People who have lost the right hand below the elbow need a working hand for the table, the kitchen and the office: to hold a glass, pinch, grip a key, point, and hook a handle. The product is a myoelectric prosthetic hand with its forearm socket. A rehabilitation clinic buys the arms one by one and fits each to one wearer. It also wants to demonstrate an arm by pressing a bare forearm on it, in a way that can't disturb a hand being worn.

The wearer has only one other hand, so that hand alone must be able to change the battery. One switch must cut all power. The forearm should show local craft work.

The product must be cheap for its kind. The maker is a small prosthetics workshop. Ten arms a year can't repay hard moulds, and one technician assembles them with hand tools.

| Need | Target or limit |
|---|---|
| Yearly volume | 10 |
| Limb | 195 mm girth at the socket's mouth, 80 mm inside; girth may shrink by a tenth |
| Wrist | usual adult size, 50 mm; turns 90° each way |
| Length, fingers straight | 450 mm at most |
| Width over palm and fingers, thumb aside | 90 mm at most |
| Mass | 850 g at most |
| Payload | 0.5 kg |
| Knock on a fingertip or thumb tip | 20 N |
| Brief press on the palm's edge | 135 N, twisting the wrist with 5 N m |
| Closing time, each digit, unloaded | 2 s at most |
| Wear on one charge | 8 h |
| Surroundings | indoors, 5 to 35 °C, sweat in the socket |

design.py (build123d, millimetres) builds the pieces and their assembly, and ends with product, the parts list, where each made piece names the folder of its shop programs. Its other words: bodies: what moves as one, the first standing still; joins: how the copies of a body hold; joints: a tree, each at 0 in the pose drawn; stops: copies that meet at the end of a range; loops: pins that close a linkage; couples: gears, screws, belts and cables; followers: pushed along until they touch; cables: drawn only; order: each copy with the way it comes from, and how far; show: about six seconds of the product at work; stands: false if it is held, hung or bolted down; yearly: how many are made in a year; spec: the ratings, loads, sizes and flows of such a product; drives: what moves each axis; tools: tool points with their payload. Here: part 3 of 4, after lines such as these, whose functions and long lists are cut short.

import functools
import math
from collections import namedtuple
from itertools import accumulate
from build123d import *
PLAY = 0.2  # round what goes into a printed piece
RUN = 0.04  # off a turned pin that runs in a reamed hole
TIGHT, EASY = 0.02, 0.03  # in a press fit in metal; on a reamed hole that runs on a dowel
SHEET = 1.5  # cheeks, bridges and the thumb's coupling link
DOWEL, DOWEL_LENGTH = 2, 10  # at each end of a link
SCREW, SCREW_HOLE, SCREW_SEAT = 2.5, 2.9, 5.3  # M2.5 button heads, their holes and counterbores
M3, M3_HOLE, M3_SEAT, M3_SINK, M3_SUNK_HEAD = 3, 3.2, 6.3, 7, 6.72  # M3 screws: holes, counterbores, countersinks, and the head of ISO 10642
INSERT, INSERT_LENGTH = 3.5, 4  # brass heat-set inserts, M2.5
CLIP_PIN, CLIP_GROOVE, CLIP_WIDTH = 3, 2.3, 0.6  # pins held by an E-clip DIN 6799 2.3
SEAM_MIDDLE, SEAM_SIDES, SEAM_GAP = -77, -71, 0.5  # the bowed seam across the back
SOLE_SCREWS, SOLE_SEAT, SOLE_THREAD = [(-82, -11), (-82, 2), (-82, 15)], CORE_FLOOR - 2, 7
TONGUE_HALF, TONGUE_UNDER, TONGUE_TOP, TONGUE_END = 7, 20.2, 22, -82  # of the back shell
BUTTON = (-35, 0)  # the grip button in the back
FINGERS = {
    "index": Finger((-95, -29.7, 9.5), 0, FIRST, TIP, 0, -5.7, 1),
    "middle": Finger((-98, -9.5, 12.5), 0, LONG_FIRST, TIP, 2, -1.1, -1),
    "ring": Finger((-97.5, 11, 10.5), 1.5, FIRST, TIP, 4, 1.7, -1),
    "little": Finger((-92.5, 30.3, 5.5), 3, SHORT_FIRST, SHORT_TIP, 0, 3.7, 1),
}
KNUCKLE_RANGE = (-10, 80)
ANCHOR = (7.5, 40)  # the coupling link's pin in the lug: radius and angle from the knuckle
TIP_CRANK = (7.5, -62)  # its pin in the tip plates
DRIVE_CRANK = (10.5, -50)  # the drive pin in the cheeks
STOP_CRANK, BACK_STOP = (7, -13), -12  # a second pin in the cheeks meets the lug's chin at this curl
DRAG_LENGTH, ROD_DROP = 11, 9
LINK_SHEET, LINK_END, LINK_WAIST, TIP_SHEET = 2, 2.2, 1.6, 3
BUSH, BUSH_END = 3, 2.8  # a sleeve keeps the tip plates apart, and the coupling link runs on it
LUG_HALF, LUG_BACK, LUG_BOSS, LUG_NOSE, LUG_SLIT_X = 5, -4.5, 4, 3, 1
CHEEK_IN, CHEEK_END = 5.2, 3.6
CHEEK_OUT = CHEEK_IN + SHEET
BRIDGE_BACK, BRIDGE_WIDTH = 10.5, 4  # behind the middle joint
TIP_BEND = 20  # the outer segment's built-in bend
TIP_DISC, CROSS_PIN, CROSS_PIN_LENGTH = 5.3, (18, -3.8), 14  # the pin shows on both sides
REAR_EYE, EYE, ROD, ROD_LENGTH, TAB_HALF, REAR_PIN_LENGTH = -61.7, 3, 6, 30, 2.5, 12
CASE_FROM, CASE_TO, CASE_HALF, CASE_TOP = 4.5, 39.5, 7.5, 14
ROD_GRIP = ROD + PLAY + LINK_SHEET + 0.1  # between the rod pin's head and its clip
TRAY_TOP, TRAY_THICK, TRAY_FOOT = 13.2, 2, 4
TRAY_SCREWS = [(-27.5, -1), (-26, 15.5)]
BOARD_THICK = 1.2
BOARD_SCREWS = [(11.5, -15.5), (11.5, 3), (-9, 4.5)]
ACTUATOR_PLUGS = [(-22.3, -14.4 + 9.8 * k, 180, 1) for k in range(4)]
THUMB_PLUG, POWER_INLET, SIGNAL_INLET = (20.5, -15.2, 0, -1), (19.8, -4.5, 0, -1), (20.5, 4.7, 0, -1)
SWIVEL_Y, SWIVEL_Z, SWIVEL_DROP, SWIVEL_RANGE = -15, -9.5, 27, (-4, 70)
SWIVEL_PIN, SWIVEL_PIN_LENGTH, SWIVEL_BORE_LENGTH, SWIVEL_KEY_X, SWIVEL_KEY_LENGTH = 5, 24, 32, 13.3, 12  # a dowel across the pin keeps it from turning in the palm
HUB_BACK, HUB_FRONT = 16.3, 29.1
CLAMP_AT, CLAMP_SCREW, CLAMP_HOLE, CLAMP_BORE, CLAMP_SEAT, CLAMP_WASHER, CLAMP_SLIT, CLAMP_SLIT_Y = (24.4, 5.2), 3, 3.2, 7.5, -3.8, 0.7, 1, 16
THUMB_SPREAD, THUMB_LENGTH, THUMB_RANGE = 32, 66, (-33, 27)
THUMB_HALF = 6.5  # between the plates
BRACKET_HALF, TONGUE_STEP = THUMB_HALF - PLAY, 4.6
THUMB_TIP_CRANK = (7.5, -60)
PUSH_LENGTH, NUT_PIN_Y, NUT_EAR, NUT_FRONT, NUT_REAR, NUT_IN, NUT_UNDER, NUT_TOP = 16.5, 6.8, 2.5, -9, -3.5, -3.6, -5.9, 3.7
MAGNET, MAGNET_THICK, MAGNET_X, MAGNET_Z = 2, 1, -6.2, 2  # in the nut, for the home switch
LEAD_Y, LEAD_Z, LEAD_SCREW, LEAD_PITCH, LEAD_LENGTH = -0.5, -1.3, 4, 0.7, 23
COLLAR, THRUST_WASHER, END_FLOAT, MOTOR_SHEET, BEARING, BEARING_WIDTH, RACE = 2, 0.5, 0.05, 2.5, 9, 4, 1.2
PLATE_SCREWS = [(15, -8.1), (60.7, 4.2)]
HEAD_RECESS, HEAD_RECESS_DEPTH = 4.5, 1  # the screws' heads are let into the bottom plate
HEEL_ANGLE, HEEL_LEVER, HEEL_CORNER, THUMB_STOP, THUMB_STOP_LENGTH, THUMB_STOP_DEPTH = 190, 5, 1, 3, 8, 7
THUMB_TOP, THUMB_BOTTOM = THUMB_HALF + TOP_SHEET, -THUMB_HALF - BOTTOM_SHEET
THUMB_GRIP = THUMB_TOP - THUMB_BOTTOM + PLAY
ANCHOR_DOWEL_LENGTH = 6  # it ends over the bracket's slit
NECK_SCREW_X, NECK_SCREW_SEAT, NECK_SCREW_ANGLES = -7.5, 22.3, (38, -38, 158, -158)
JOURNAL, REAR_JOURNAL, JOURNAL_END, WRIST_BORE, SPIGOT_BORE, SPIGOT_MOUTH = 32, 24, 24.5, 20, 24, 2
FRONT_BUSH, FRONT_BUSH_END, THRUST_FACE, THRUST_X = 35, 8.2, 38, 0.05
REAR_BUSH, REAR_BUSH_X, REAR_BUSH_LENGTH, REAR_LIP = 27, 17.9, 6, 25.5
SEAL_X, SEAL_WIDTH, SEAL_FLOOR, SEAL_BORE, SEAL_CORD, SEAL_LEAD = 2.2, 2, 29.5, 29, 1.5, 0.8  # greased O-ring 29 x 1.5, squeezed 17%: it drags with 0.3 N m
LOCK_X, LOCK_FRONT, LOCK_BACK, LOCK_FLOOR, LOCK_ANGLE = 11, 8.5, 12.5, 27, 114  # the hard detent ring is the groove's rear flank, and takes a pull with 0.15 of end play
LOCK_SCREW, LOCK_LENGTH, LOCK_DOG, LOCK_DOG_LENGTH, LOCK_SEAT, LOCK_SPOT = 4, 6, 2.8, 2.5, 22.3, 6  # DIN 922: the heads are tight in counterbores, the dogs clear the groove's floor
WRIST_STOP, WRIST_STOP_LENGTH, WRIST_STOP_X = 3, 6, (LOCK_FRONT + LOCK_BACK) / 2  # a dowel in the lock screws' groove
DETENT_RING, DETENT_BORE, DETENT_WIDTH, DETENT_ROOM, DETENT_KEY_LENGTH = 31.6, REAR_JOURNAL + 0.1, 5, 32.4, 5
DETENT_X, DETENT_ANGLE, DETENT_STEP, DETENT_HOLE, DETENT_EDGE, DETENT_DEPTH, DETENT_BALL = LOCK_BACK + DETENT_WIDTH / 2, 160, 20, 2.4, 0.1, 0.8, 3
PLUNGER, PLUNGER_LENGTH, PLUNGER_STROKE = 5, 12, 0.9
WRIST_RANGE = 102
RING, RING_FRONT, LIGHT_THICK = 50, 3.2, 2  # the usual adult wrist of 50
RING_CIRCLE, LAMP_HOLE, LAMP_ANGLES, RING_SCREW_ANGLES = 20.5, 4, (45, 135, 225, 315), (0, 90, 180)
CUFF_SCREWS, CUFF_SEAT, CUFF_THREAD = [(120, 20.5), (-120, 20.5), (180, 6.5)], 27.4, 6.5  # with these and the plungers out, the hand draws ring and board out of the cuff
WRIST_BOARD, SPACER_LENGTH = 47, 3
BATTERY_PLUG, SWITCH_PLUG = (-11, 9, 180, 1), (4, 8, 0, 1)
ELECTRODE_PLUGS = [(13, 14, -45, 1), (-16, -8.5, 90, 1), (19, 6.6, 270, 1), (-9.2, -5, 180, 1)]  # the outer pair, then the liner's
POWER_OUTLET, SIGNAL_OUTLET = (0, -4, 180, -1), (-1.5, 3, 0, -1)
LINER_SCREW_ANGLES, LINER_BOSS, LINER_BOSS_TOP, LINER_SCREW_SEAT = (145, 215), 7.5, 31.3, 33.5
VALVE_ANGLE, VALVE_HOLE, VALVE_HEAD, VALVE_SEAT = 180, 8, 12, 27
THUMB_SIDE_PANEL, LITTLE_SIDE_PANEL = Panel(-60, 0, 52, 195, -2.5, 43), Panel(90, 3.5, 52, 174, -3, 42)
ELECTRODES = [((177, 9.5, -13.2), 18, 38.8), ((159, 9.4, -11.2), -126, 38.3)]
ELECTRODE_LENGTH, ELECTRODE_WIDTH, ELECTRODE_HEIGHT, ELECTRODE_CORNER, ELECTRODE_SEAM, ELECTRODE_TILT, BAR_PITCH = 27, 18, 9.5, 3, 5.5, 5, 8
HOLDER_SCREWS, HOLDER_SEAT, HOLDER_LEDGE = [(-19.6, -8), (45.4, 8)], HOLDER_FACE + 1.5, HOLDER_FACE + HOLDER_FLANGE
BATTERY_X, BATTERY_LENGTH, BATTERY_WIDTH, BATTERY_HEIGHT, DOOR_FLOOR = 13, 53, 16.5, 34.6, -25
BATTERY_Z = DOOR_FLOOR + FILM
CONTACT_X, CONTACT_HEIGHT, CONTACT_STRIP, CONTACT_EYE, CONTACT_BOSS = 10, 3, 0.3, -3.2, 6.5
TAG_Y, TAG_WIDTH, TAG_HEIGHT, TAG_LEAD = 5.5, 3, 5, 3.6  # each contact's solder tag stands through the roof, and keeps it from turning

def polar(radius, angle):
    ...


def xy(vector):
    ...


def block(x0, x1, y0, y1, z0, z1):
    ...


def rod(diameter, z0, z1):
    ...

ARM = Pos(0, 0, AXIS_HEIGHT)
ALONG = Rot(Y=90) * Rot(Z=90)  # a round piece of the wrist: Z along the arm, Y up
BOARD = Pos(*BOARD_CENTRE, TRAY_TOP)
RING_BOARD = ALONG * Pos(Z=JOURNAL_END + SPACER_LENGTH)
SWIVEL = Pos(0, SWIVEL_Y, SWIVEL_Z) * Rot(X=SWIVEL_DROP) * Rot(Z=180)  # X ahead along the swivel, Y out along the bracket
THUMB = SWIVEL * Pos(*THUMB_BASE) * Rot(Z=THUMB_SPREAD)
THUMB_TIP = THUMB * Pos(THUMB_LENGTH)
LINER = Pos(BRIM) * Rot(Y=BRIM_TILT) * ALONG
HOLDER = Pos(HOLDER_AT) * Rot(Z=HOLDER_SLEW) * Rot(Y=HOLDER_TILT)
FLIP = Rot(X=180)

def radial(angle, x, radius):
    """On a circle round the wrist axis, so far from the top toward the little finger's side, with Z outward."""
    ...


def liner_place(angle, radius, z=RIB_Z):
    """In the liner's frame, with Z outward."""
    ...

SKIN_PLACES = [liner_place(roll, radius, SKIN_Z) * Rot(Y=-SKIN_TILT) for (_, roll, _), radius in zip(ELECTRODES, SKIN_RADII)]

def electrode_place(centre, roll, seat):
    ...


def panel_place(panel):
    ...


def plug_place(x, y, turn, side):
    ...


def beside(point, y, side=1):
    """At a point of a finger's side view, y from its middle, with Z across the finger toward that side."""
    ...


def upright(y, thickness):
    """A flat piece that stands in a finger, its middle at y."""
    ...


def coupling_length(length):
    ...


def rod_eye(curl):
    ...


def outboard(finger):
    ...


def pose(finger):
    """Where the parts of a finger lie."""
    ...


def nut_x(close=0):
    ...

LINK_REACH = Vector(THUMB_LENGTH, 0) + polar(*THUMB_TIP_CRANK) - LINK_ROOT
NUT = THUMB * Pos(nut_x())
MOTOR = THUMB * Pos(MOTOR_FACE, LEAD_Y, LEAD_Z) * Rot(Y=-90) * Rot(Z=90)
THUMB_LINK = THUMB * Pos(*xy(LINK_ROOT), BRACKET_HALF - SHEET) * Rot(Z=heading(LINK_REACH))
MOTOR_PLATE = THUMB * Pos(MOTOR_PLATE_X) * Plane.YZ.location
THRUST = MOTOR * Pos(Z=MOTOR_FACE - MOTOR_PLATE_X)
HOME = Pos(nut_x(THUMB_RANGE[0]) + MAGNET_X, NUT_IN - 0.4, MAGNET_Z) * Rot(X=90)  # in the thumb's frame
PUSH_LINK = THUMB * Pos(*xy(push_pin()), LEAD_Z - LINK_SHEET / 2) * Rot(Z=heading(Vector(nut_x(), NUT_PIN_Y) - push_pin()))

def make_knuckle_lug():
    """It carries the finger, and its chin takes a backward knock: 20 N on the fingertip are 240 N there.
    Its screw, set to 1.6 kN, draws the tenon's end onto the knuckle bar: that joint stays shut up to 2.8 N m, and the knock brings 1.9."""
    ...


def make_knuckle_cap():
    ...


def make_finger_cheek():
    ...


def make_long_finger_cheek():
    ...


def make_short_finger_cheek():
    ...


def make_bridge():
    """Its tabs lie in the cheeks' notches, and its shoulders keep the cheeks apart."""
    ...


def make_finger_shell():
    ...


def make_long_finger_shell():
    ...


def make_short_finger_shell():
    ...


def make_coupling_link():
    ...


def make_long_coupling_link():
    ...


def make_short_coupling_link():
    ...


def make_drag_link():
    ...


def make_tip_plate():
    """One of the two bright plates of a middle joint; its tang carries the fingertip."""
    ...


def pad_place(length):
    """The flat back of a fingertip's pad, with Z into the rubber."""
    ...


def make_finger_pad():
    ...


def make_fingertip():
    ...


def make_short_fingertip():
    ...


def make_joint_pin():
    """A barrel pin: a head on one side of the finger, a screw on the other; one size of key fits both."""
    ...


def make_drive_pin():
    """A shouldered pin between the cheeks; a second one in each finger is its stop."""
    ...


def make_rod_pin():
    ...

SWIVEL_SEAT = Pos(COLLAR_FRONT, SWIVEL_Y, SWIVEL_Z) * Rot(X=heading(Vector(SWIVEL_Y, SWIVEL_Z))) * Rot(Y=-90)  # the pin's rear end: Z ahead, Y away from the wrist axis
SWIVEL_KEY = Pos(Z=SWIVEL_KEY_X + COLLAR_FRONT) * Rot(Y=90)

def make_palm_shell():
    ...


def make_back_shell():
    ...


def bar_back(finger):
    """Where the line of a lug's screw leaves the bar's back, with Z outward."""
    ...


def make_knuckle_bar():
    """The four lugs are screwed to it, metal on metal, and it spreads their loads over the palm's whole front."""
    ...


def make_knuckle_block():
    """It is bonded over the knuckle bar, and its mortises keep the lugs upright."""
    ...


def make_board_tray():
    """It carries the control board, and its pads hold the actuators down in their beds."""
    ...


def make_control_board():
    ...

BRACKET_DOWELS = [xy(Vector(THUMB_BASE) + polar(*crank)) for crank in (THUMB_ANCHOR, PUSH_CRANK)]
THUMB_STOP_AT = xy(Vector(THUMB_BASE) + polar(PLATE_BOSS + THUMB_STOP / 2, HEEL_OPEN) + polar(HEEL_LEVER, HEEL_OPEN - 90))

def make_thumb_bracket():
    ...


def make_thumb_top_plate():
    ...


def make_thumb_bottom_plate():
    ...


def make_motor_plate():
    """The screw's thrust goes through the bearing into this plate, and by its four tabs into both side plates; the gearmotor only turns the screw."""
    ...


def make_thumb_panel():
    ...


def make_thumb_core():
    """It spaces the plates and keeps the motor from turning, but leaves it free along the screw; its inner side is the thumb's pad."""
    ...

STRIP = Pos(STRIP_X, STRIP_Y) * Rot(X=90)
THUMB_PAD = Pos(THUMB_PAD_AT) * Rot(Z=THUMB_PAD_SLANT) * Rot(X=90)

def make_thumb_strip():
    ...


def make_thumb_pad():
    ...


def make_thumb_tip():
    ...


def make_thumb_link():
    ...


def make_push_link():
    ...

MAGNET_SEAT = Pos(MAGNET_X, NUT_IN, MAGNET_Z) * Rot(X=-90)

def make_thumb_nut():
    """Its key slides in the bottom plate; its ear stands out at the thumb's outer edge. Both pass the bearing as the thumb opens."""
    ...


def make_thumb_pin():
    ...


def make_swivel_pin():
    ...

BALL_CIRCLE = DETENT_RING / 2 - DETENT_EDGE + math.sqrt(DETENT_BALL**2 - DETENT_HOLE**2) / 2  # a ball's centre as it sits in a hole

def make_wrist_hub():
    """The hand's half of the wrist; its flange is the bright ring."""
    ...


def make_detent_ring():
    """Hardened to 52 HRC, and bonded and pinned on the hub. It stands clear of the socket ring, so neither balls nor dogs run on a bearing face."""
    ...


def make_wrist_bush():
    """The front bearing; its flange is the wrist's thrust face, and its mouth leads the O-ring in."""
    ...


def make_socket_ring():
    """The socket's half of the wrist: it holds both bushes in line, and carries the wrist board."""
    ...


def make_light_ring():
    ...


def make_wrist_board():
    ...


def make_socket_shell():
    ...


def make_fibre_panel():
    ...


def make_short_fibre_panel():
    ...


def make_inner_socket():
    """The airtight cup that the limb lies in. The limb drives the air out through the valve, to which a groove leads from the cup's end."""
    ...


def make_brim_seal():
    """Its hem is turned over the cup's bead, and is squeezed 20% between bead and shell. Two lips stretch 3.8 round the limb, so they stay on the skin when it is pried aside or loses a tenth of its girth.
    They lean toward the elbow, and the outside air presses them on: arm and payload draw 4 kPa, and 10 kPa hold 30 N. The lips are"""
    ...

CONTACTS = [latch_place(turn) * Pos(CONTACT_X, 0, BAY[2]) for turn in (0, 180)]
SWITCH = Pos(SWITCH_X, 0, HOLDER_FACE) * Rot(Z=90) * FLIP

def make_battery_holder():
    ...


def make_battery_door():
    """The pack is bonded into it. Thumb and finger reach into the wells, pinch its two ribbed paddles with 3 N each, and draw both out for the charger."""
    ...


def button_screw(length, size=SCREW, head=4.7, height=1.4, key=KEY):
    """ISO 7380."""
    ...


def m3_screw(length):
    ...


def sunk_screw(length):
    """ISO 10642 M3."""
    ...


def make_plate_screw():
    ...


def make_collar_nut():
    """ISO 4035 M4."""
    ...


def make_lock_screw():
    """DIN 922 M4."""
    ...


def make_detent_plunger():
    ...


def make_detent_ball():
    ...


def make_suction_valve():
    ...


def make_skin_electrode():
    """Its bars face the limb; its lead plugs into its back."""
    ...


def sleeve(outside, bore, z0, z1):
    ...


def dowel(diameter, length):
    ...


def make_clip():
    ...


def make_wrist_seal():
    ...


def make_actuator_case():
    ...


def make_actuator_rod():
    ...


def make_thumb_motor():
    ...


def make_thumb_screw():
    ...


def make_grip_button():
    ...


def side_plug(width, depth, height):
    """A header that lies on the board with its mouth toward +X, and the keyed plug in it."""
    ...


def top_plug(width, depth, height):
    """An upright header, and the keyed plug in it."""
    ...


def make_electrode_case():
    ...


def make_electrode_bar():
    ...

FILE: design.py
def make_battery():
    with BuildPart() as pack:
        add(block(-BATTERY_LENGTH / 2, BATTERY_LENGTH / 2, -BATTERY_WIDTH / 2, BATTERY_WIDTH / 2, 0, BATTERY_HEIGHT))
        fillet(pack.edges().filter_by(Axis.X), 2)
    return pack.part


def make_spring_contact():
    """Its foot is screwed to the roof of the bay, and its tongue presses on a pole of the pack: drawn free, it is bent back 0.8 and gives 1.7 N."""
    crest, strip = -CONTACT_HEIGHT - 0.8, CONTACT_STRIP
    with BuildPart() as contact:
        with BuildSketch(Plane.XZ):
            Polygon((-6.5, 0), (0, 0), (12, crest + strip), (13.5, crest + 0.7 + strip), (13.5, crest + 0.7), (12, crest), (-0.05, -strip), (-6.5, -strip), align=None)
        extrude(amount=3, both=True)
        with Locations((CONTACT_EYE, 0)):
            add(block(-TAG_WIDTH / 2, TAG_WIDTH / 2, 0, TAG_Y, -strip, 0))
            add(block(-TAG_WIDTH / 2, TAG_WIDTH / 2, TAG_Y - strip / 2, TAG_Y + strip / 2, -strip, TAG_HEIGHT))
            add(rod(2.7, -1, 1), mode=Mode.SUBTRACT)
    return contact.part


def make_power_switch():
    with BuildPart() as switch:
        add(block(-9.5, 9.5, -6.35, 6.35, -11, 0))
        add(block(-10.5, 10.5, -7.5, 7.5, 0, 2))
        with BuildSketch(Plane.XZ):
            Polygon((-8.3, 2), (8.3, 2), (8.3, 5.1), (-8.3, 3), align=None)
        extrude(amount=5, both=True)
        with Locations((-3.5, 0), (3.5, 0)):
            add(block(-0.4, 0.4, -2.4, 2.4, -17.1, -11))
    return switch.part


index, middle, ring, little = FINGERS.values()
CHEEKS = (CHEEK_IN + SHEET / 2, -CHEEK_IN - SHEET / 2)
TIP_PLATES = (LUG_HALF - TIP_SHEET / 2, TIP_SHEET / 2 - LUG_HALF)
BOARD_PLUGS = [ARM * BOARD * plug_place(*plug) for plug in (*ACTUATOR_PLUGS, THUMB_PLUG, POWER_INLET, SIGNAL_INLET)]
RING_PLUGS = [ARM * RING_BOARD * plug_place(*plug) for plug in (BATTERY_PLUG, SWITCH_PLUG, POWER_OUTLET, *ELECTRODE_PLUGS, SIGNAL_OUTLET)]


def rod_pin_side(finger):
    """The outer fingers' pins go in from the hand's edges, the two others' from between them."""
    return outboard(finger) * finger.motor


def rod_pin_place(finger, along=0):
    """Under the rod pin's head, or so far along the pin."""
    side, centre = rod_pin_side(finger), outboard(finger) * (PLAY + LINK_SHEET) / 2
    return pose(finger).rod * beside((0, 0), centre + side * (ROD_GRIP / 2 - along), side)


if __name__ == "__main__":
    fingers = [(finger, pose(finger)) for finger in FINGERS.values()]
    lug, bridge, drag_link, tip_plate, joint_pin, drive_pin, rod_pin = make_knuckle_lug(), make_bridge(), make_drag_link(), make_tip_plate(), make_joint_pin(), make_drive_pin(), make_rod_pin()
    cheek_plate, long_cheek, short_cheek, shell, coupling, tip = make_finger_cheek(), make_long_finger_cheek(), make_short_finger_cheek(), make_finger_shell(), make_coupling_link(), make_fingertip()
    case, ram, clip, thumb_pin, lock_screw, plate_screw = make_actuator_case(), make_actuator_rod(), make_clip(), make_thumb_pin(), make_lock_screw(), make_plate_screw()
    screw, short_screw, long_screw, insert = button_screw(6), button_screw(5), button_screw(10), sleeve(INSERT, SCREW, -INSERT_LENGTH, 0)
    link_pin, cross_pin, rear_pin = dowel(DOWEL, DOWEL_LENGTH), dowel(DOWEL, CROSS_PIN_LENGTH), dowel(EYE, REAR_PIN_LENGTH)
    spacer, electrode, bar = sleeve(5, 2.7, 0, SPACER_LENGTH), make_electrode_case(), make_electrode_bar()
    contact, collar, plunger, ball, skin_electrode = make_spring_contact(), make_collar_nut(), make_detent_plunger(), make_detent_ball(), make_skin_electrode()
    stout_screw, lug_screw, long_lug_screw, sunk = m3_screw(8), sunk_screw(10), sunk_screw(14), Pos(Z=(M3_SUNK_HEAD - M3_SINK) / 2)
    cap, finger_pad, bush = make_knuckle_cap(), make_finger_pad(), sleeve(BUSH, DOWEL + EASY, TIP_SHEET - LUG_HALF, LUG_HALF - TIP_SHEET)
    actuator_plug, power_plug, electrode_plug = side_plug(7, 4.3, 2.9), top_plug(7.4, 5.7, 9.8), top_plug(5, 2.9, 6.3)
    assembly = Compound(children=[
        ARM * make_socket_shell(),  # Socket shell-1
        ARM * panel_place(THUMB_SIDE_PANEL) * make_fibre_panel(),  # Fibre panel-1
        ARM * panel_place(LITTLE_SIDE_PANEL) * make_short_fibre_panel(),  # Short fibre panel-1
        ARM * LINER * make_inner_socket(),  # Inner socket-1
        ARM * LINER * make_brim_seal(),  # Brim seal-1
        *[ARM * LINER * liner_place(angle, LINER_BOSS_TOP) * insert for angle in LINER_SCREW_ANGLES],  # Liner insert
        *[ARM * LINER * liner_place(angle, LINER_SCREW_SEAT) * screw for angle in LINER_SCREW_ANGLES],  # Liner screw
        ARM * LINER * liner_place(VALVE_ANGLE, VALVE_SEAT) * make_suction_valve(),  # Suction valve-1
        *[ARM * LINER * place * skin_electrode for place in SKIN_PLACES],  # Skin electrode
        *[ARM * electrode_place(*place) * electrode for place in ELECTRODES],  # Electrode
        *[ARM * electrode_place(*place) * Pos(k * BAR_PITCH, 0, ELECTRODE_HEIGHT) * bar for place in ELECTRODES for k in (-1, 0, 1)],  # Electrode bar
        ARM * HOLDER * make_battery_holder(),  # Battery holder-1
        *[ARM * HOLDER * place * contact for place in CONTACTS],  # Spring contact
        *[ARM * HOLDER * place * Pos(CONTACT_EYE) * FLIP * insert for place in CONTACTS],  # Contact insert
        *[ARM * HOLDER * place * Pos(CONTACT_EYE, 0, -CONTACT_STRIP) * FLIP * short_screw for place in CONTACTS],  # Contact screw, nylon patch
        *[ARM * HOLDER * Pos(x, y, HOLDER_LEDGE) * FLIP * insert for x, y in HOLDER_SCREWS],  # Holder insert
        *[ARM * HOLDER * Pos(x, y, HOLDER_SEAT) * FLIP * short_screw for x, y in HOLDER_SCREWS],  # Holder screw
        ARM * HOLDER * Pos(BATTERY_X, 0, BATTERY_Z) * make_battery(),  # Battery-1
        ARM * HOLDER * SWITCH * make_power_switch(),  # Power switch-1
        ARM * HOLDER * make_battery_door(),  # Battery door-1
        ARM * ALONG * make_socket_ring(),  # Socket ring-1
        ARM * ALONG * make_wrist_bush(),  # Wrist bush-1
        ARM * ALONG * Pos(Z=REAR_BUSH_X) * sleeve(REAR_BUSH, REAR_JOURNAL, 0, REAR_BUSH_LENGTH),  # Rear bush-1
        *[ARM * radial(angle, x, CUFF_SEAT) * stout_screw for angle, x in CUFF_SCREWS],  # Cuff screw, nylon patch
        ARM * ALONG * Pos(Z=RING_FRONT - LIGHT_THICK) * make_light_ring(),  # Light ring-1
        *[ARM * ALONG * Pos(*xy(polar(RING_CIRCLE, angle)), JOURNAL_END) * spacer for angle in RING_SCREW_ANGLES],  # Spacer
        ARM * RING_BOARD * make_wrist_board(),  # Wrist board-1
        *[ARM * RING_BOARD * Pos(*xy(polar(RING_CIRCLE, angle)), BOARD_THICK) * long_screw for angle in RING_SCREW_ANGLES],  # Wrist board screw
        *[place * power_plug for place in RING_PLUGS[:3]],  # Power plug
        *[place * electrode_plug for place in RING_PLUGS[3:7]],  # Electrode plug
        RING_PLUGS[7] * top_plug(6, 2.9, 6.3),  # Signal plug-1
        *[ARM * radial(side * LOCK_ANGLE, LOCK_X, LOCK_SEAT) * lock_screw for side in (1, -1)],  # Wrist lock screw, nylon patch
        *[ARM * radial(side * DETENT_ANGLE, DETENT_X, DETENT_RING / 2 + PLAY) * plunger for side in (1, -1)],  # Detent plunger
        *[ARM * radial(side * DETENT_ANGLE, DETENT_X, BALL_CIRCLE) * ball for side in (1, -1)],  # Detent ball
        ARM * ALONG * make_wrist_hub(),  # Wrist hub-1
        ARM * ALONG * Pos(Z=SEAL_X) * make_wrist_seal(),  # Wrist O-ring-1
        ARM * radial(0, WRIST_STOP_X, JOURNAL / 2 - 0.3 - WRIST_STOP_LENGTH) * dowel(WRIST_STOP, WRIST_STOP_LENGTH),  # Wrist stop pin-1
        ARM * ALONG * make_detent_ring(),  # Detent ring-1
        ARM * radial(0, DETENT_X, WRIST_BORE / 2 + PLAY) * dowel(DOWEL, DETENT_KEY_LENGTH),  # Detent ring pin-1
        *[ARM * radial(angle, NECK_SCREW_X, NECK_SCREW_SEAT) * long_screw for angle in NECK_SCREW_ANGLES],  # Neck screw
        ARM * make_palm_shell(),  # Palm shell-1

        ARM * make_back_shell(),  # Back shell-1
        ARM * make_knuckle_block(),  # Knuckle block-1
        ARM * make_knuckle_bar(),  # Knuckle bar-1
        *[ARM * Pos(x, y, SOLE_SEAT) * FLIP * stout_screw for x, y in SOLE_SCREWS],  # Sole screw, nylon patch
        ARM * make_board_tray(),  # Board tray-1
        *[ARM * Pos(x, y, TRAY_FOOT) * insert for x, y in TRAY_SCREWS],  # Tray insert
        *[ARM * Pos(x, y, TRAY_FOOT + 2) * screw for x, y in TRAY_SCREWS],  # Tray screw
        ARM * BOARD * make_control_board(),  # Control board-1
        *[ARM * BOARD * Pos(x, y) * insert for x, y in BOARD_SCREWS],  # Board insert
        *[ARM * BOARD * Pos(x, y, BOARD_THICK) * short_screw for x, y in BOARD_SCREWS],  # Board screw
        ARM * Pos(*BUTTON, TRAY_TOP + BOARD_THICK) * make_grip_button(),  # Grip button-1
        *[place * actuator_plug for place in BOARD_PLUGS[:4]],  # Actuator plug
        BOARD_PLUGS[4] * side_plug(9, 4.3, 2.9),  # Thumb plug-1
        BOARD_PLUGS[5] * side_plug(8, 7.6, 2),  # Power inlet-1
        BOARD_PLUGS[6] * side_plug(6, 4.3, 2.9),  # Signal inlet-1
        *[at.case * case for _, at in fingers],  # Actuator case
        *[at.rod * ram for _, at in fingers],  # Actuator rod
        *[at.case * beside((0, 0), -REAR_PIN_LENGTH / 2) * rear_pin for _, at in fingers],  # Rear pin
        *[rod_pin_place(finger) * rod_pin for finger, _ in fingers],  # Rod pin
        *[rod_pin_place(finger, ROD_GRIP + CLIP_WIDTH + 0.05) * Rot(Z=-90 * rod_pin_side(finger)) * clip for finger, _ in fingers],  # Rod clip
        *[at.drag * upright(0, LINK_SHEET) * drag_link for _, at in fingers],  # Drag link
        *[at.lug * lug for _, at in fingers],  # Knuckle lug
        *[at.lug * cap for _, at in fingers],  # Knuckle cap
        *[ARM * bar_back(finger) * sunk * lug_screw for finger in (index, little)],  # Lug screw
        *[ARM * bar_back(finger) * sunk * long_lug_screw for finger in (middle, ring)],  # Long lug screw
        *[at.lug * beside(xy(polar(*ANCHOR)), -DOWEL_LENGTH / 2) * link_pin for _, at in fingers],  # Anchor pin
        *[pose(finger).first * upright(y, SHEET) * cheek_plate for finger in (index, ring) for y in CHEEKS],  # Finger cheek
        *[pose(middle).first * upright(y, SHEET) * long_cheek for y in CHEEKS],  # Long finger cheek
        *[pose(little).first * upright(y, SHEET) * short_cheek for y in CHEEKS],  # Short finger cheek
        *[at.first * Pos(finger.length - BRIDGE_BACK, 0, CHEEK_END - SHEET) * bridge for finger, at in fingers],  # Bridge
        *[at.first * beside(xy(polar(*DRIVE_CRANK)), 0) * drive_pin for _, at in fingers],  # Drive pin
        *[at.first * beside(xy(polar(*STOP_CRANK)), 0) * drive_pin for _, at in fingers],  # Stop pin
        *[pose(finger).first * shell for finger in (index, ring)],  # Finger shell
        pose(middle).first * make_long_finger_shell(),  # Long finger shell-1
        pose(little).first * make_short_finger_shell(),  # Short finger shell-1
        *[at.first * beside((x, 0), -CHEEK_OUT - 0.05, -1) * joint_pin for finger, at in fingers for x in (0, finger.length)],  # Joint pin
        *[at.first * beside((x, 0), CHEEK_OUT + 0.05) * screw for finger, at in fingers for x in (0, finger.length)],  # Joint screw, nylon patch
        *[pose(finger).link * upright(0, LINK_SHEET) * coupling for finger in (index, ring)],  # Coupling link
        pose(middle).link * upright(0, LINK_SHEET) * make_long_coupling_link(),  # Long coupling link-1
        pose(little).link * upright(0, LINK_SHEET) * make_short_coupling_link(),  # Short coupling link-1
        *[at.tip * upright(y, TIP_SHEET) * tip_plate for _, at in fingers for y in TIP_PLATES],  # Tip plate
        *[at.tip * beside(xy(polar(*TIP_CRANK)), -DOWEL_LENGTH / 2) * link_pin for _, at in fingers],  # Crank pin
        *[at.tip * beside(xy(polar(*TIP_CRANK)), 0) * bush for _, at in fingers],  # Crank sleeve
        *[pose(finger).tip * tip for finger in (index, middle, ring)],  # Fingertip
        pose(little).tip * make_short_fingertip(),  # Short fingertip-1
        *[at.tip * pad_place(finger.tip) * finger_pad for finger, at in fingers],  # Finger pad
        *[at.tip * beside(CROSS_PIN, -CROSS_PIN_LENGTH / 2) * cross_pin for _, at in fingers],  # Cross pin
        ARM * SWIVEL_SEAT * make_swivel_pin(),  # Swivel pin-1
        ARM * SWIVEL_SEAT * SWIVEL_KEY * Pos(Z=-SWIVEL_KEY_LENGTH / 2) * dowel(DOWEL, SWIVEL_KEY_LENGTH),  # Swivel key-1
        ARM * SWIVEL * make_thumb_bracket(),  # Thumb bracket-1
        ARM * SWIVEL * Pos(*CLAMP_AT, CLAMP_SEAT) * FLIP * sleeve(7, CLAMP_HOLE, 0, CLAMP_WASHER),  # Clamp washer-1
        ARM * SWIVEL * Pos(*CLAMP_AT, CLAMP_SEAT - CLAMP_WASHER) * FLIP * m3_screw(10),  # Clamp screw, nylon patch-1
        ARM * SWIVEL * Pos(*BRACKET_DOWELS[0], BRACKET_HALF - ANCHOR_DOWEL_LENGTH) * dowel(DOWEL, ANCHOR_DOWEL_LENGTH),  # Thumb anchor pin-1
        ARM * SWIVEL * Pos(*THUMB_STOP_AT, THUMB_BOTTOM) * dowel(THUMB_STOP, THUMB_STOP_LENGTH),  # Thumb stop pin-1
        ARM * THUMB_TIP * Pos(*xy(polar(*THUMB_TIP_CRANK)), BRACKET_HALF - DOWEL_LENGTH) * link_pin,  # Thumb crank pin-1
        ARM * SWIVEL * Pos(*BRACKET_DOWELS[1], -BRACKET_HALF) * link_pin,  # Push link pin-1
        ARM * NUT * Pos(0, NUT_PIN_Y, NUT_TOP - DOWEL_LENGTH) * link_pin,  # Push link pin-2
        ARM * THUMB * make_thumb_core(),  # Thumb core-1
        ARM * THUMB * STRIP * make_thumb_strip(),  # Thumb strip-1
        ARM * THUMB * HOME * block(-2, 2, -1.5, 1.5, 0, 1.5),  # Home switch-1
        ARM * THUMB * Pos(Z=THUMB_HALF) * make_thumb_top_plate(),  # Thumb top plate-1
        ARM * THUMB * Pos(Z=THUMB_BOTTOM) * make_thumb_bottom_plate(),  # Thumb bottom plate-1
        ARM * THUMB * Pos(Z=THUMB_TOP) * make_thumb_panel(),  # Thumb panel-1
        *[ARM * THUMB * Pos(x, y, THUMB_BOTTOM + HEAD_RECESS_DEPTH) * FLIP * plate_screw for x, y in PLATE_SCREWS],  # Plate screw, nylon patch
        *[ARM * THUMB * Pos(x, 0, THUMB_TOP) * thumb_pin for x in (0, THUMB_LENGTH)],  # Thumb pin
        *[ARM * THUMB * Pos(x, 0, THUMB_TOP - THUMB_GRIP - CLIP_WIDTH - 0.05) * Rot(Z=-90) * clip for x in (0, THUMB_LENGTH)],  # Thumb clip
        ARM * MOTOR * make_thumb_motor(),  # Thumb motor-1
        ARM * MOTOR_PLATE * make_motor_plate(),  # Motor plate-1
        ARM * THRUST * sleeve(BEARING, LEAD_SCREW + PLAY, 0, RACE),  # Thrust bearing seat-1
        ARM * THRUST * sleeve(BEARING - PLAY, LEAD_SCREW + RUN, RACE, BEARING_WIDTH),  # Thrust bearing-1
        ARM * MOTOR * Pos(Z=PLAY + COLLAR) * sleeve(8, LEAD_SCREW + 0.1, 0, THRUST_WASHER),  # Thrust washer-1
        *[ARM * place * collar for place in (MOTOR * Pos(Z=PLAY), THRUST * Pos(Z=BEARING_WIDTH))],  # Collar nut
        ARM * MOTOR * make_thumb_screw(),  # Thumb lead screw-1
        ARM * NUT * make_thumb_nut(),  # Thumb nut-1
        ARM * NUT * MAGNET_SEAT * dowel(MAGNET, MAGNET_THICK),  # Home magnet-1
        ARM * PUSH_LINK * make_push_link(),  # Push link-1
        ARM * THUMB_LINK * make_thumb_link(),  # Thumb link-1
        ARM * THUMB_TIP * make_thumb_tip(),  # Thumb tip-1
        ARM * THUMB_TIP * THUMB_PAD * make_thumb_pad(),  # Thumb pad-1
    ])


def spot(place, *point):
    return [round(v, 3) for v in (place * Pos(*(point or (0, 0, 0)))).position]


def way(place, *direction):
    return [round(v, 5) for v in ((place * Pos(*direction)).position - place.position).normalized()]


def move(place, *step):
    return [round(v, 3) for v in (place * Pos(*step)).position - place.position]


def put(copies, place, direction, travel):
    return {"put": [copies] if isinstance(copies, str) else copies, "from": way(place, *direction), "travel": travel}


def each(name, count, first=1):
    return [f"{name}-{k}" for k in range(first, first + count)]


def made(name, material, finish, **more):
    return {name: {"folder": name.lower().replace(" ", "_"), "material": material, "finish": finish, **more}}


def thread(male, diameter, pitch, start, end):
    return {"male": male, "d": diameter, "pitch": pitch, "from": start, "to": end}


UP, DOWN, AHEAD, BACK, ACROSS, OVER = (0, 0, 1), (0, 0, -1), (1, 0, 0), (-1, 0, 0), (0, 1, 0), (0, -1, 0)
MATTE, ALUMINIUM, STAINLESS = "#26282a paint", "aluminium 6061-T6", "stainless steel 303"
ACTUATOR = "micro linear actuator PQ12-100-6-P, 6 V 0.55 A, 100:1 and lead screw, 20 mm stroke, 50 N, 10 mm/s, with potentiometer"
GEARMOTOR = "N20 DC gear motor 6 V 0.67 A, 50:1, 420 rpm, 0.053 N m stalled, M4 lead screw shaft, with Hall encoder and suppression capacitor"
ELECTRODE = "myoelectric electrode sensor 27 x 18 x 10, 5 to 19 V, with amplifier and three titanium bars"
THRUST_BEARING = "thrust ball bearing F4-9M, 4 x 9 x 4, 940 N dynamic, 640 N static"
BALL_PLUNGER = "spring ball plunger M5 x 12 with nylon patch, ball 3, stroke 0.9, 15 to 21 N"
BUTTON_SCREW = {"bought": "ISO7380 M2.5x6", "finish": "stainless steel"}


def stainless(name, grams, **more):
    return {"bought": name, "finish": "stainless steel", "material": STAINLESS, "grams": grams, **more}


# Screws that turn or shake are bought with a nylon patch: a liquid lock would crack the PETG, ASA and acrylic beside them
pieces = {
    **made("Socket shell", "PETG", "#17191a plastic"),
    **made("Fibre panel", "fabric", "bamboo"),  # both panels are water-hyacinth cloth under clear resin
    **made("Short fibre panel", "fabric", "bamboo"),
    **made("Inner socket", "PETG", "#c9a273 plastic"),
    **made("Brim seal", "silicone", "#c9a273 plastic"),
    **made("Battery holder", "PETG", "black plastic"),
    **made("Battery door", "PETG", "#17191a plastic"),
    **made("Socket ring", ALUMINIUM, "anodised aluminium"),
    **made("Light ring", "acrylic", "clear"),
    **made("Wrist hub", ALUMINIUM, "anodised aluminium"),
    **made("Wrist bush", "acetal (POM)", "white plastic"),
    **made("Detent ring", "stainless steel 420", "stainless steel"),
    **made("Wrist board", "FR4", "green plastic"),
    **made("Control board", "FR4", "green plastic"),
    **made("Board tray", "ASA", "black plastic"),
    **made("Thumb core", "ASA", MATTE),
    **made("Thumb panel", "acrylic", "#202224 plastic"),
    **made("Thumb nut", "brass C360", "nickel", threads=[thread(False, LEAD_SCREW, LEAD_PITCH, [NUT_FRONT, LEAD_Y, LEAD_Z], [NUT_REAR, LEAD_Y, LEAD_Z])]),
    **{k: v for name in ("Palm shell", "Back shell", "Knuckle block", "Knuckle cap", "Finger shell", "Long finger shell", "Short finger shell", "Fingertip", "Short fingertip", "Thumb tip") for k, v in made(name, "ASA", MATTE).items()},
    **{k: v for name in ("Knuckle bar", "Knuckle lug", "Finger cheek", "Long finger cheek", "Short finger cheek") for k, v in made(name, ALUMINIUM, "black anodised aluminium").items()},
    **{k: v for name in ("Finger pad", "Thumb pad", "Thumb strip") for k, v in made(name, "rubber NBR", "black rubber").items()},
    **{k: v for name in ("Bridge", "Coupling link", "Long coupling link", "Short coupling link", "Drag link", "Tip plate", "Thumb bracket", "Thumb top plate", "Thumb bottom plate", "Thumb link", "Push link", "Motor plate") for k, v in made(name, ALUMINIUM, "aluminium").items()},
    **{k: v for name in ("Joint pin", "Drive pin", "Rod pin", "Thumb pin", "Swivel pin") for k, v in made(name, STAINLESS, "stainless steel").items()},
    **made("Stop pin", STAINLESS, "stainless steel", folder="drive_pin"),
    **{name: BUTTON_SCREW for name in ("Liner screw", "Tray screw", "Joint screw, nylon patch")},
    **{name: {"bought": "ISO7380 M3x8", "finish": "blackened steel"} for name in ("Sole screw, nylon patch", "Cuff screw, nylon patch")},
    "Lug screw": {"bought": "ISO10642 M3x10", "finish": "stainless steel"},
    "Long lug screw": {"bought": "ISO10642 M3x14", "finish": "stainless steel"},
    **{name: {"bought": "INSERT M2.5x4"} for name in ("Liner insert", "Holder insert", "Contact insert", "Tray insert", "Board insert")},
    **{name: {"bought": "ISO2338 2x10"} for name in ("Anchor pin", "Crank pin", "Push link pin")},
    "Thumb crank pin": stainless("knurled pin 2 x 10, one end knurled to 2.15 over 3 mm", 0.25),
    "Cross pin": stainless("knurled pin 2 x 14, one end knurled to 2.15 over 2 mm", 0.35),
    "Rear pin": stainless("knurled pin 3 x 12, the middle knurled to 3.15 over 4 mm", 0.65),
    "Thumb anchor pin": {"bought": "ISO2338 2x6"},
    "Thumb stop pin": {"bought": "ISO2338 3x8"},
    "Crank sleeve": {"bought": "brass spacer sleeve 2 x 3 x 4", "finish": "brass", "material": "brass C360", "grams": 0.13},
    "Collar nut": {"bought": "ISO4035 M4"},
    "Thrust bearing": {"bought": THRUST_BEARING, "finish": "stainless steel", "grams": 0.8},
    "Thrust bearing seat": {"bought": THRUST_BEARING, "finish": "stainless steel", "grams": 0.4},
    "Thrust washer": {"bought": "bronze thrust washer 4.1 x 8 x 0.5", "finish": "bronze", "material": "phosphor bronze", "grams": 0.15},
    "Home magnet": {"bought": "MAGNET 2x1"},
    "Home switch": {"bought": "Hall switch DRV5032ZE in TO-92S, 3.3 V, operates at 33 to 63 mT, open drain", "finish": "black plastic", "grams": 0.1},
    "Clamp screw, nylon patch": {"bought": "ISO7380 M3x10", "finish": "stainless steel"},
    "Neck screw": {"bought": "ISO7380 M2.5x10", "finish": "blackened steel"},
    **{name: {"bought": "DIN6799 2.3"} for name in ("Rod clip", "Thumb clip")},
    **{name: {"bought": "ISO7380 M2.5x5"} for name in ("Board screw", "Holder screw", "Contact screw, nylon patch")},
    "Wrist board screw": {"bought": "ISO7380 M2.5x10"},
    "Plate screw, nylon patch": {"bought": "ISO7045 M2x16"},
    "Wrist lock screw, nylon patch": stainless("dog-point screw DIN 922 M4 x 6 x 2.5, stainless steel A4-80", 1, material="stainless steel 316", threads=[thread(True, LOCK_SCREW, 0.7, [0, 0, 0], [0, 0, -LOCK_LENGTH])]),
    "Detent plunger": stainless(BALL_PLUNGER, 1, threads=[thread(True, PLUNGER, 0.8, [0, 0, PLUNGER_LENGTH], [0, 0, 0])]),
    "Detent ball": stainless(BALL_PLUNGER, 0.1),
    "Swivel key": {"bought": "ISO2338 2x12"},
    "Wrist stop pin": {"bought": "ISO2338 3x6"},
    "Detent ring pin": {"bought": "ISO2338 2x5"},
    "Rear bush": {"bought": "plastic plain bearing bush 24 x 27 x 6, ISO 3547", "finish": "dark grey plastic", "material": "PA6", "grams": 1},
    "Clamp washer": {"bought": "conical spring washer DIN 6796 M3, 3.2 x 7 x 0.6, 0.85 high when free", "finish": "stainless steel", "material": "spring steel", "grams": 0.15},
    "Wrist O-ring": {"bought": "ORING 29x1.5"},
    "Suction valve": {"bought": "one-way expulsion valve with release button, for suction sockets", "finish": "black plastic", "grams": 2},
    "Skin electrode": {"bought": "flat sealed myoelectric electrode sensor 27 x 18 x 4, 5 to 19 V, with amplifier, three titanium bars and keyed plug", "finish": "#d2a66e plastic", "grams": 3},
    "Power switch": {"bought": "SWITCH rocker"},
    "Spacer": {"bought": "nylon spacer 2.7 x 5 x 3", "finish": "white plastic", "material": "PA6", "grams": 0.05},
    "Actuator case": {"bought": ACTUATOR, "finish": "black plastic", "grams": 13},
    "Actuator rod": {"bought": ACTUATOR, "finish": "grey plastic", "grams": 2},
    "Thumb motor": {"bought": GEARMOTOR, "finish": "zinc steel", "grams": 11},
    "Thumb lead screw": {"bought": GEARMOTOR, "finish": "stainless steel", "grams": 2, "threads": [thread(True, LEAD_SCREW, LEAD_PITCH, [0, 0, 0.1], [0, 0, LEAD_LENGTH])]},
    "Electrode": {"bought": ELECTRODE, "finish": "#d2a66e plastic", "grams": 4},
    "Electrode bar": {"bought": ELECTRODE, "finish": "stainless steel", "grams": 0.2},
    "Battery": {"bought": "lithium-ion battery pack 7.4 V 1.5 Ah with protection circuit and thermistor", "finish": "blue plastic", "grams": 65},
    "Spring contact": {"bought": "leaf spring contact for battery packs, with screw hole and solder tag, 20 x 6, 0.3 thick, 3.8 high when free, 3 A", "finish": "nickel", "material": "phosphor bronze", "grams": 0.35, "flexible": True},
    "Grip button": {"bought": "tactile switch 6 x 6 x 10", "finish": "black plastic", "grams": 0.4},
    "Actuator plug": {"bought": "JST SH 5-way side header with its keyed plug, 1 A", "finish": "white plastic", "grams": 0.2},
    "Thumb plug": {"bought": "JST SH 7-way side header with its keyed plug, 1 A", "finish": "white plastic", "grams": 0.2},
    "Signal inlet": {"bought": "JST SH 4-way side header with its keyed plug, 1 A", "finish": "white plastic", "grams": 0.2},
    "Power inlet": {"bought": "Molex Pico-Lock 2-way header with its keyed plug, 6.5 A", "finish": "black plastic", "grams": 0.3},
    "Power plug": {"bought": "JST XH 2-way header with its keyed plug, 3 A", "finish": "white plastic", "grams": 0.5},
    "Electrode plug": {"bought": "JST SH 3-way top header with its keyed plug, 1 A", "finish": "white plastic", "grams": 0.1},
    "Signal plug": {"bought": "JST SH 4-way top header with its keyed plug, 1 A", "finish": "black plastic", "grams": 0.2},
}

HEADERS = [*each("Actuator plug", 4), "Thumb plug-1", "Power inlet-1", "Signal inlet-1", "Grip button-1"]
RING_HEADERS = [*each("Power plug", 3), *each("Electrode plug", 4), "Signal plug-1"]
bodies = {
    "socket": ["Socket shell-1"],
    "palm": ["Palm shell-1", "Back shell-1", "Knuckle block-1", "Knuckle bar-1", "Board tray-1", "Control board-1", "Wrist hub-1", "Wrist O-ring-1", "Wrist stop pin-1", "Detent ring-1", "Detent ring pin-1", "Swivel pin-1", "Swivel key-1", *HEADERS,
             *(copy for name, count in (("Neck screw", 4), ("Sole screw, nylon patch", 3), ("Tray insert", 2), ("Tray screw", 2), ("Board insert", 3), ("Board screw", 3), ("Actuator case", 4), ("Rear pin", 4), ("Knuckle lug", 4), ("Knuckle cap", 4), ("Lug screw", 2), ("Long lug screw", 2), ("Anchor pin", 4)) for copy in each(name, count))],
    **{f"detent ball {n}": [f"Detent ball-{n}"] for n in (1, 2)},
    "thumb bracket": ["Thumb bracket-1", "Thumb anchor pin-1", "Thumb stop pin-1", "Push link pin-1", "Clamp screw, nylon patch-1", "Clamp washer-1"],
    "thumb": ["Thumb core-1", "Thumb strip-1", "Home switch-1", "Thumb top plate-1", "Thumb bottom plate-1", "Thumb panel-1", "Thumb motor-1", "Motor plate-1", "Thrust bearing seat-1", *each("Plate screw, nylon patch", 2), *each("Thumb pin", 2), *each("Thumb clip", 2)],
    "thumb tip": ["Thumb tip-1", "Thumb pad-1", "Thumb crank pin-1"],
    "thumb link": ["Thumb link-1"],
    "thumb screw": ["Thumb lead screw-1", "Thrust bearing-1", "Thrust washer-1", *each("Collar nut", 2)],
    "thumb nut": ["Thumb nut-1", "Home magnet-1", "Push link pin-2"],
    "push link": ["Push link-1"],
}
joins = [
    *([copy, "Socket shell-1", "glue"] for copy in ("Fibre panel-1", "Short fibre panel-1", "Electrode-1", "Electrode-2")),
    ["Light ring-1", "Socket ring-1", "glue"], ["Power switch-1", "Battery holder-1", "snap"], ["Thumb panel-1", "Thumb top plate-1", "glue"], ["Knuckle block-1", "Knuckle bar-1", "glue"], ["Brim seal-1", "Inner socket-1", "snap"],
    ["Wrist bush-1", "Socket ring-1", "press"], ["Rear bush-1", "Socket ring-1", "press"], ["Detent ring-1", "Wrist hub-1", "glue"], ["Detent ring pin-1", "Wrist hub-1", "press"],
    *([copy, "Control board-1", "solder"] for copy in HEADERS), *([copy, "Wrist board-1", "solder"] for copy in RING_HEADERS),
    # the inserts are melted in
    *([copy, host, "press"] for name, count, host in (("Liner insert", 2, "Inner socket-1"), ("Holder insert", 2, "Socket shell-1"), ("Contact insert", 2, "Battery holder-1"), ("Tray insert", 2, "Palm shell-1"), ("Board insert", 3, "Board tray-1")) for copy in each(name, count)),
    ["Wrist stop pin-1", "Wrist hub-1", "press"], ["Thumb anchor pin-1", "Thumb bracket-1", "press"], ["Thumb stop pin-1", "Thumb bracket-1", "press"], ["Push link pin-1", "Thumb bracket-1", "press"], ["Thumb crank pin-1", "Thumb tip-1", "press"], ["Push link pin-2", "Thumb nut-1", "press"],
    ["Thumb clip-1", "Thumb pin-1", "snap"], ["Thumb clip-2", "Thumb pin-2", "snap"], ["Swivel key-1", "Swivel pin-1", "press"],
    *([copy, "Thumb lead screw-1", "glue"] for copy in each("Collar nut", 2)),  # retaining compound, cured before the motor goes into the core
    ["Thumb pad-1", "Thumb tip-1", "glue"], ["Thumb strip-1", "Thumb core-1", "glue"], ["Home switch-1", "Thumb core-1", "glue"], ["Home magnet-1", "Thumb nut-1", "glue"],
    *([copy, "Inner socket-1", "glue"] for copy in ("Suction valve-1", *each("Skin electrode", 2))), ["Battery-1", "Battery door-1", "glue"], ["Battery door-1", "Battery holder-1", "snap"],
]
thumb, swivel, thumb_axis = ARM * THUMB, ARM * SWIVEL, way(THUMB, *DOWN)
joints = [
    {"name": "wrist", "type": "hinge", "on": "socket", "moves": "palm", "at": spot(ARM, (RING_FRONT + FRONT_BUSH_END) / 2, 0, 0), "axis": [1, 0, 0], "range": [-WRIST_RANGE, WRIST_RANGE], "holds_by": ["Detent ball-1", "Detent ring-1"], "lifted": True},
    *({"name": f"detent {n}", "type": "slide", "on": "socket", "moves": f"detent ball {n}", "at": spot(ARM * radial(angle, DETENT_X, BALL_CIRCLE)), "axis": way(radial(angle, 0, 0), *UP), "range": [0, PLUNGER_STROKE]} for n, angle in ((1, DETENT_ANGLE), (2, -DETENT_ANGLE))),
    {"name": "thumb swivel", "type": "hinge", "on": "palm", "moves": "thumb bracket", "at": spot(swivel, (HUB_BACK + HUB_FRONT) / 2, 0, 0), "axis": [1, 0, 0], "range": list(SWIVEL_RANGE), "holds_by": ["Swivel pin-1", "Thumb bracket-1"], "lifted": True},
    {"name": "thumb base", "type": "hinge", "on": "thumb bracket", "moves": "thumb", "at": spot(thumb), "axis": thumb_axis, "range": list(THUMB_RANGE), "after": {"thumb swivel": 60}, "lifted": True},
    {"name": "thumb tip joint", "type": "hinge", "on": "thumb", "moves": "thumb tip", "at": spot(ARM * THUMB_TIP), "axis": thumb_axis},
    {"name": "thumb link pivot", "type": "hinge", "on": "thumb bracket", "moves": "thumb link", "at": spot(ARM * THUMB_LINK, 0, 0, SHEET / 2), "axis": thumb_axis},
    {"name": "thumb nut slide", "type": "slide", "on": "thumb", "moves": "thumb nut", "at": spot(ARM * NUT, 0, LEAD_Y, LEAD_Z), "axis": way(thumb, *BACK), "range": [round(nut_x() - nut_x(close), 2) for close in THUMB_RANGE], "after": {"thumb swivel": 60}, "lifted": True},
    {"name": "push link pivot", "type": "hinge", "on": "thumb nut", "moves": "push link", "at": spot(ARM * NUT, 0, NUT_PIN_Y, LEAD_Z), "axis": thumb_axis},
    {"name": "thumb motor shaft", "type": "hinge", "on": "thumb", "moves": "thumb screw", "at": spot(ARM * MOTOR, 0, 0, -4), "axis": way(thumb, *BACK)},
]
loops = [
    {"between": ["thumb link", "thumb tip"], "at": spot(ARM * THUMB_LINK, LINK_REACH.length, 0, SHEET / 2), "axis": thumb_axis},
    {"between": ["push link", "thumb bracket"], "at": spot(ARM * PUSH_LINK, 0, 0, LINK_SHEET / 2), "axis": thumb_axis},
]
# Thumb: stalled, the screw gives 95 N after the friction of thread, bearing and key, on a lever of 7 mm where it grips; a quarter of that for good. It locks itself; a knock of 20 N puts up to 590 N on the bearing
# Fingers: 40 and 50 N on the least lever of 7.4 mm, less the pins' friction; in the middle of the range they give 40% more. With the power off each rod holds 35 N:
# index and middle finger then stand 7.7 N against the thumb's 7, a pinch on the rubber pads carries 6.3 N, and the hook grip 26 N
drives = [{"joint": "thumb base", "by": ["Thumb motor-1", "Thumb lead screw-1"], "rated": 0.16, "peak": 0.65, "speed": 42}]
finger_groups, knuckle_steps, rod_steps = [], [], []
SIZES = {"index": ("Finger", "Coupling link-1", 1), "middle": ("Long finger", "Long coupling link-1", 1), "ring": ("Finger", "Coupling link-2", 2), "little": ("Short finger", "Short coupling link-1", 1)}
LUG_SCREWS = {"index": "Lug screw-1", "middle": "Long lug screw-1", "ring": "Long lug screw-2", "little": "Lug screw-2"}
for n, (name, finger) in enumerate(FINGERS.items(), 1):
    at, (size, coupler, k), side = pose(finger), SIZES[name], rod_pin_side(finger)
    axis, cheeks, sleeve_copy = way(at.lug, *ACROSS), each(f"{size} cheek", 2, 2 * k - 1), f"{size} shell-{k}"
    plates, pins, screws = each("Tip plate", 2, 2 * n - 1), each("Joint pin", 2, 2 * n - 1), each("Joint screw, nylon patch", 2, 2 * n - 1)
    tip_copy = "Short fingertip-1" if finger is little else f"Fingertip-{n}"
    bodies |= {
        f"{name} first segment": [sleeve_copy, *cheeks, f"Bridge-{n}", f"Drive pin-{n}", f"Stop pin-{n}", *pins, *screws],
        f"{name} fingertip": [tip_copy, f"Finger pad-{n}", *plates, f"Crank pin-{n}", f"Crank sleeve-{n}", f"Cross pin-{n}"],
        f"{name} coupling link": [coupler],
        f"{name} rod": [f"Actuator rod-{n}", f"Rod pin-{n}", f"Rod clip-{n}"],
        f"{name} drag link": [f"Drag link-{n}"],
    }
    joins += [[f"Knuckle cap-{n}", f"Knuckle lug-{n}", "glue"], [f"Anchor pin-{n}", f"Knuckle lug-{n}", "press"], [f"Rod clip-{n}", f"Rod pin-{n}", "snap"], [f"Rear pin-{n}", f"Actuator case-{n}", "press"],
              *([f"{pin}-{n}", copy, "press"] for pin in ("Drive pin", "Stop pin") for copy in cheeks), *([f"Crank pin-{n}", copy, "press"] for copy in plates),
              [f"Cross pin-{n}", tip_copy, "press"], [f"Finger pad-{n}", tip_copy, "glue"]]
    joints += [
        {"name": f"{name} knuckle", "type": "hinge", "on": "palm", "moves": f"{name} first segment", "at": spot(at.lug), "axis": axis, "range": [end - finger.curl for end in KNUCKLE_RANGE], "lifted": True},
        {"name": f"{name} middle joint", "type": "hinge", "on": f"{name} first segment", "moves": f"{name} fingertip", "at": spot(at.tip), "axis": axis},
        {"name": f"{name} link pivot", "type": "hinge", "on": "palm", "moves": f"{name} coupling link", "at": spot(at.link), "axis": axis},
        {"name": f"{name} actuator", "type": "slide", "on": "palm", "moves": f"{name} rod", "at": spot(at.case, CASE_TO - 4, 0, 0), "axis": way(at.lug, *BACK), "range": [round(rod_eye(finger.curl).X - rod_eye(end).X, 2) for end in KNUCKLE_RANGE], "lifted": True},
        {"name": f"{name} rod eye", "type": "hinge", "on": f"{name} rod", "moves": f"{name} drag link", "at": spot(at.drag), "axis": axis},
    ]
    loops += [
        {"between": [f"{name} coupling link", f"{name} fingertip"], "at": spot(at.link, coupling_length(finger.length), 0, 0), "axis": axis},
        {"between": [f"{name} drag link", f"{name} first segment"], "at": spot(at.drag, DRAG_LENGTH, 0, 0), "axis": axis},
    ]
    drives.append({"joint": f"{name} knuckle", "by": [f"Actuator case-{n}", f"Actuator rod-{n}"], "rated": 0.27, "peak": 0.33, "speed": 60})
    finger_groups += [
        {"group": f"{name} lug", "steps": [{"put": [f"Knuckle lug-{n}"]}, put(f"Knuckle cap-{n}", at.lug, UP, 8), put(coupler, at.link, AHEAD, 15), put(f"Anchor pin-{n}", at.lug, ACROSS, 14)]},
        {"group": f"{name} finger", "steps": [
            {"put": [cheeks[1]]}, put([f"Drive pin-{n}", f"Stop pin-{n}", f"Bridge-{n}"], at.first, ACROSS, 6), put(f"Drag link-{n}", at.first, ACROSS, 14), put(cheeks[0], at.first, ACROSS, 6), put(sleeve_copy, at.first, AHEAD, 55),
            {"put": [f"@{name} lug"], "path": [move(at.link, -22, 0, -0.7), move(at.link, -33, 0, 0)]}, put(pins[0], at.first, OVER, 18), put(screws[0], at.first, ACROSS, 10),
            put(f"Crank sleeve-{n}", at.first, ACROSS, 12), put(plates, at.first, AHEAD, 20), put(pins[1], at.first, OVER, 18), put(screws[1], at.first, ACROSS, 10), put(f"Crank pin-{n}", at.first, ACROSS, 16),
            put(tip_copy, at.tip * Rot(Y=TIP_BEND), AHEAD, 25), put(f"Cross pin-{n}", at.first, ACROSS, 18), put(f"Finger pad-{n}", at.tip * pad_place(finger.tip), UP, 6)]},
        {"group": f"{name} actuator", "steps": [{"put": [f"Actuator case-{n}", f"Actuator rod-{n}"]}, put(f"Rear pin-{n}", at.lug, ACROSS, 14)]},
    ]
    knuckle_steps += [put(f"@{name} finger", at.lug, AHEAD, 110), put(LUG_SCREWS[name], at.lug, BACK, 20)]
    rod_steps += [{"put": [f"Rod pin-{n}"], "path": [move(at.lug, 0, side * (ROD_GRIP + 1.5), 0), move(at.lug, 0, 0, -25)]}, put(f"Rod clip-{n}", at.lug, DOWN, 20)]

holder, liner = ARM * HOLDER, ARM * LINER
order = [
    *finger_groups,
    {"group": "knuckles", "steps": [{"put": ["Knuckle block-1"]}, put("Knuckle bar-1", ARM, AHEAD, 20), *knuckle_steps]},
    {"group": "gearmotor", "steps": [{"put": ["Thumb motor-1", "Thumb lead screw-1"]}, *(put(copies, thumb, BACK, 25) for copies in ("Collar nut-1", "Thrust washer-1", "Motor plate-1", ["Thrust bearing seat-1", "Thrust bearing-1"], "Collar nut-2"))]},
    {"group": "nut", "steps": [{"put": ["Thumb nut-1"]}, put("Home magnet-1", thumb, OVER, 4)]},
    {"group": "thumb drive", "steps": [
        {"put": ["Thumb bracket-1"]}, put("Clamp washer-1", thumb, DOWN, 6), put("Clamp screw, nylon patch-1", thumb, DOWN, 14), put("Thumb anchor pin-1", thumb, UP, 10), put("Push link-1", thumb, ACROSS, 12), put("Push link pin-1", thumb, DOWN, 14), put("Thumb stop pin-1", thumb, DOWN, 10),
        put("@nut", thumb, AHEAD, 14), put("Push link pin-2", thumb, DOWN, 14), put("@gearmotor", thumb, AHEAD, 16)]},
    {"group": "thumb end", "steps": [{"put": ["Thumb tip-1"]}, put("Thumb crank pin-1", thumb, DOWN, 14), put("Thumb pad-1", thumb * THUMB_PAD, UP, 6)]},
    {"group": "core", "steps": [{"put": ["Thumb core-1"]}, put("Home switch-1", thumb, ACROSS, 15), put("Thumb strip-1", thumb, OVER, 5)]},
    {"group": "thumb unit", "steps": [
        {"put": ["Thumb top plate-1"]}, put("Thumb panel-1", thumb, UP, 5), put(each("Thumb pin", 2), thumb, UP, 22), put("Thumb link-1", thumb, DOWN, 22), put("@core", thumb, DOWN, 22),
        put("@thumb end", thumb, DOWN, 22), put("@thumb drive", thumb, DOWN, 22), put("Thumb bottom plate-1", thumb, DOWN, 8),
        put(each("Plate screw, nylon patch", 2), thumb, DOWN, 20), put(each("Thumb clip", 2), thumb, ACROSS, 12)]},
    {"group": "swivel pin", "steps": [{"put": ["Swivel pin-1"]}, put("Swivel key-1", SWIVEL_SEAT, AHEAD, 12)]},
    {"group": "tray", "steps": [{"put": ["Board tray-1"]}, put(each("Board insert", 3), ARM, UP, 8)]},
    {"group": "controller", "steps": [{"put": ["Control board-1"]}, put([*HEADERS[:4], HEADERS[7]], ARM, UP, 5), put(HEADERS[4:7], ARM, DOWN, 5)]},
    {"group": "hub", "steps": [{"put": ["Wrist hub-1"]}, put("Wrist O-ring-1", ARM, AHEAD, 25), put("Wrist stop pin-1", ARM, UP, 15), put("Detent ring-1", ARM, AHEAD, 15), put("Detent ring pin-1", ARM, UP, 15)]},
    {"group": "junction", "steps": [{"put": ["Wrist board-1"]}, put([*RING_HEADERS[:2], *RING_HEADERS[3:7]], ARM, AHEAD, 5), put([RING_HEADERS[k] for k in (2, 7)], ARM, BACK, 5)]},
    {"group": "wrist ring", "steps": [{"put": ["Socket ring-1"]}, put("Rear bush-1", ARM, BACK, 25), put("Wrist bush-1", ARM, BACK, 8), put("Light ring-1", ARM, BACK, 5)]},
    {"group": "hand", "steps": [
        {"put": ["Palm shell-1"]}, put(each("Tray insert", 2), ARM, UP, 30), put("@thumb unit", swivel, ACROSS, 30), put("@swivel pin", ARM, AHEAD, 35),
        *(put(f"@{name} actuator", ARM, UP, 35) for name in FINGERS), put("@tray", ARM, UP, 30), put(each("Tray screw", 2), ARM, UP, 25),
        put("@knuckles", ARM, BACK, 30), put(each("Sole screw, nylon patch", 3), ARM, DOWN, 12), *rod_steps, put("@controller", ARM, UP, 20), put(each("Board screw", 3), ARM, UP, 15),
        {"put": ["Back shell-1"], "turn": {"at": spot(ARM, SEAM_MIDDLE, 0, TONGUE_TOP), "axis": [0, -1, 0], "angle": 7}, "path": [[8, 0, 1], [0, 0, 20]]},
        put("@hub", ARM, AHEAD, 12), *(put(f"Neck screw-{n}", radial(angle, 0, 0), UP, 12) for n, angle in enumerate(NECK_SCREW_ANGLES, 1)),
        put("@wrist ring", ARM, AHEAD, 28), *(put(f"Wrist lock screw, nylon patch-{n}", radial(side * LOCK_ANGLE, 0, 0), UP, 15) for n, side in ((1, 1), (2, -1))),
        put(each("Spacer", 3), ARM, AHEAD, 5), put("@junction", ARM, AHEAD, 15), put(each("Wrist board screw", 3), ARM, AHEAD, 12)]},  # the hand's leads are plugged before the board is screwed on
    {"group": "holder", "steps": [{"put": ["Battery holder-1"]}, *(put(each(name, 2), holder, DOWN, 40) for name in ("Contact insert", "Spring contact", "Contact screw, nylon patch")), put("Power switch-1", holder, DOWN, 22)]},
    {"group": "pack", "steps": [{"put": ["Battery door-1"]}, put("Battery-1", holder, UP, 35)]},

    {"group": "liner", "steps": [
        {"put": ["Inner socket-1"]}, *(put(f"Liner insert-{n}", liner * liner_place(angle, 0), UP, 8) for n, angle in enumerate(LINER_SCREW_ANGLES, 1)),
        put("Suction valve-1", liner * liner_place(VALVE_ANGLE, 0), UP, 8), *(put(f"Skin electrode-{n}", liner * place, UP, 8) for n, place in enumerate(SKIN_PLACES, 1)), put("Brim seal-1", liner, UP, 15)]},
    {"put": ["Socket shell-1"]}, put(each("Holder insert", 2), holder, DOWN, 20),
    put("Fibre panel-1", panel_place(THUMB_SIDE_PANEL), UP, 25), put("Short fibre panel-1", panel_place(LITTLE_SIDE_PANEL), UP, 25),
    *(put([f"Electrode-{n}", *each("Electrode bar", 3, 3 * n - 2)], electrode_place(*place), UP, 10) for n, place in enumerate(ELECTRODES, 1)),
    put("@holder", holder, DOWN, 60), put(each("Holder screw", 2), holder, DOWN, 20), put("@liner", liner, UP, 100),
    *(put(f"Liner screw-{n}", liner * liner_place(angle, 0), UP, 12) for n, angle in enumerate(LINER_SCREW_ANGLES, 1)),
    put("@hand", ARM, BACK, 65),  # the socket's leads hang out of the cuff, and are plugged in the open
    *(put(f"Cuff screw, nylon patch-{n}", radial(angle, 0, 0), UP, 12) for n, (angle, _) in enumerate(CUFF_SCREWS, 1)),
    *(put([f"Detent plunger-{n}", f"Detent ball-{n}"], radial(side * DETENT_ANGLE, 0, 0), UP, 18) for n, side in ((1, 1), (2, -1))),
    put("@pack", holder, DOWN, 50),
]


def stops(body, place, *points):
    return [(body, (place * Pos(*point)).position) for point in points]


def lead(d, finish, way_points):
    """A cable that runs smoothly through (body, point) stops."""
    steps = [b - a for (_, a), (_, b) in zip(way_points, way_points[1:])]
    ahead = [steps[0], *(a / a.length**2 + b / b.length**2 for a, b in zip(steps, steps[1:])), steps[-1]]
    return {"d": d, "finish": finish, "through": [[body, [round(v, 2) for v in point], [round(v, 3) for v in toward.normalized()]] for (body, point), toward in zip(way_points, ahead)]}


def side_entry(plug, back=4.15, height=1.45, across=0):
    return stops("palm", plug, (back + 0.5, across, height), (back, across, height))


def top_entry(plug, back, across=0):
    return stops("socket", plug, (across, 0, back + 0.8), (across, 0, back))
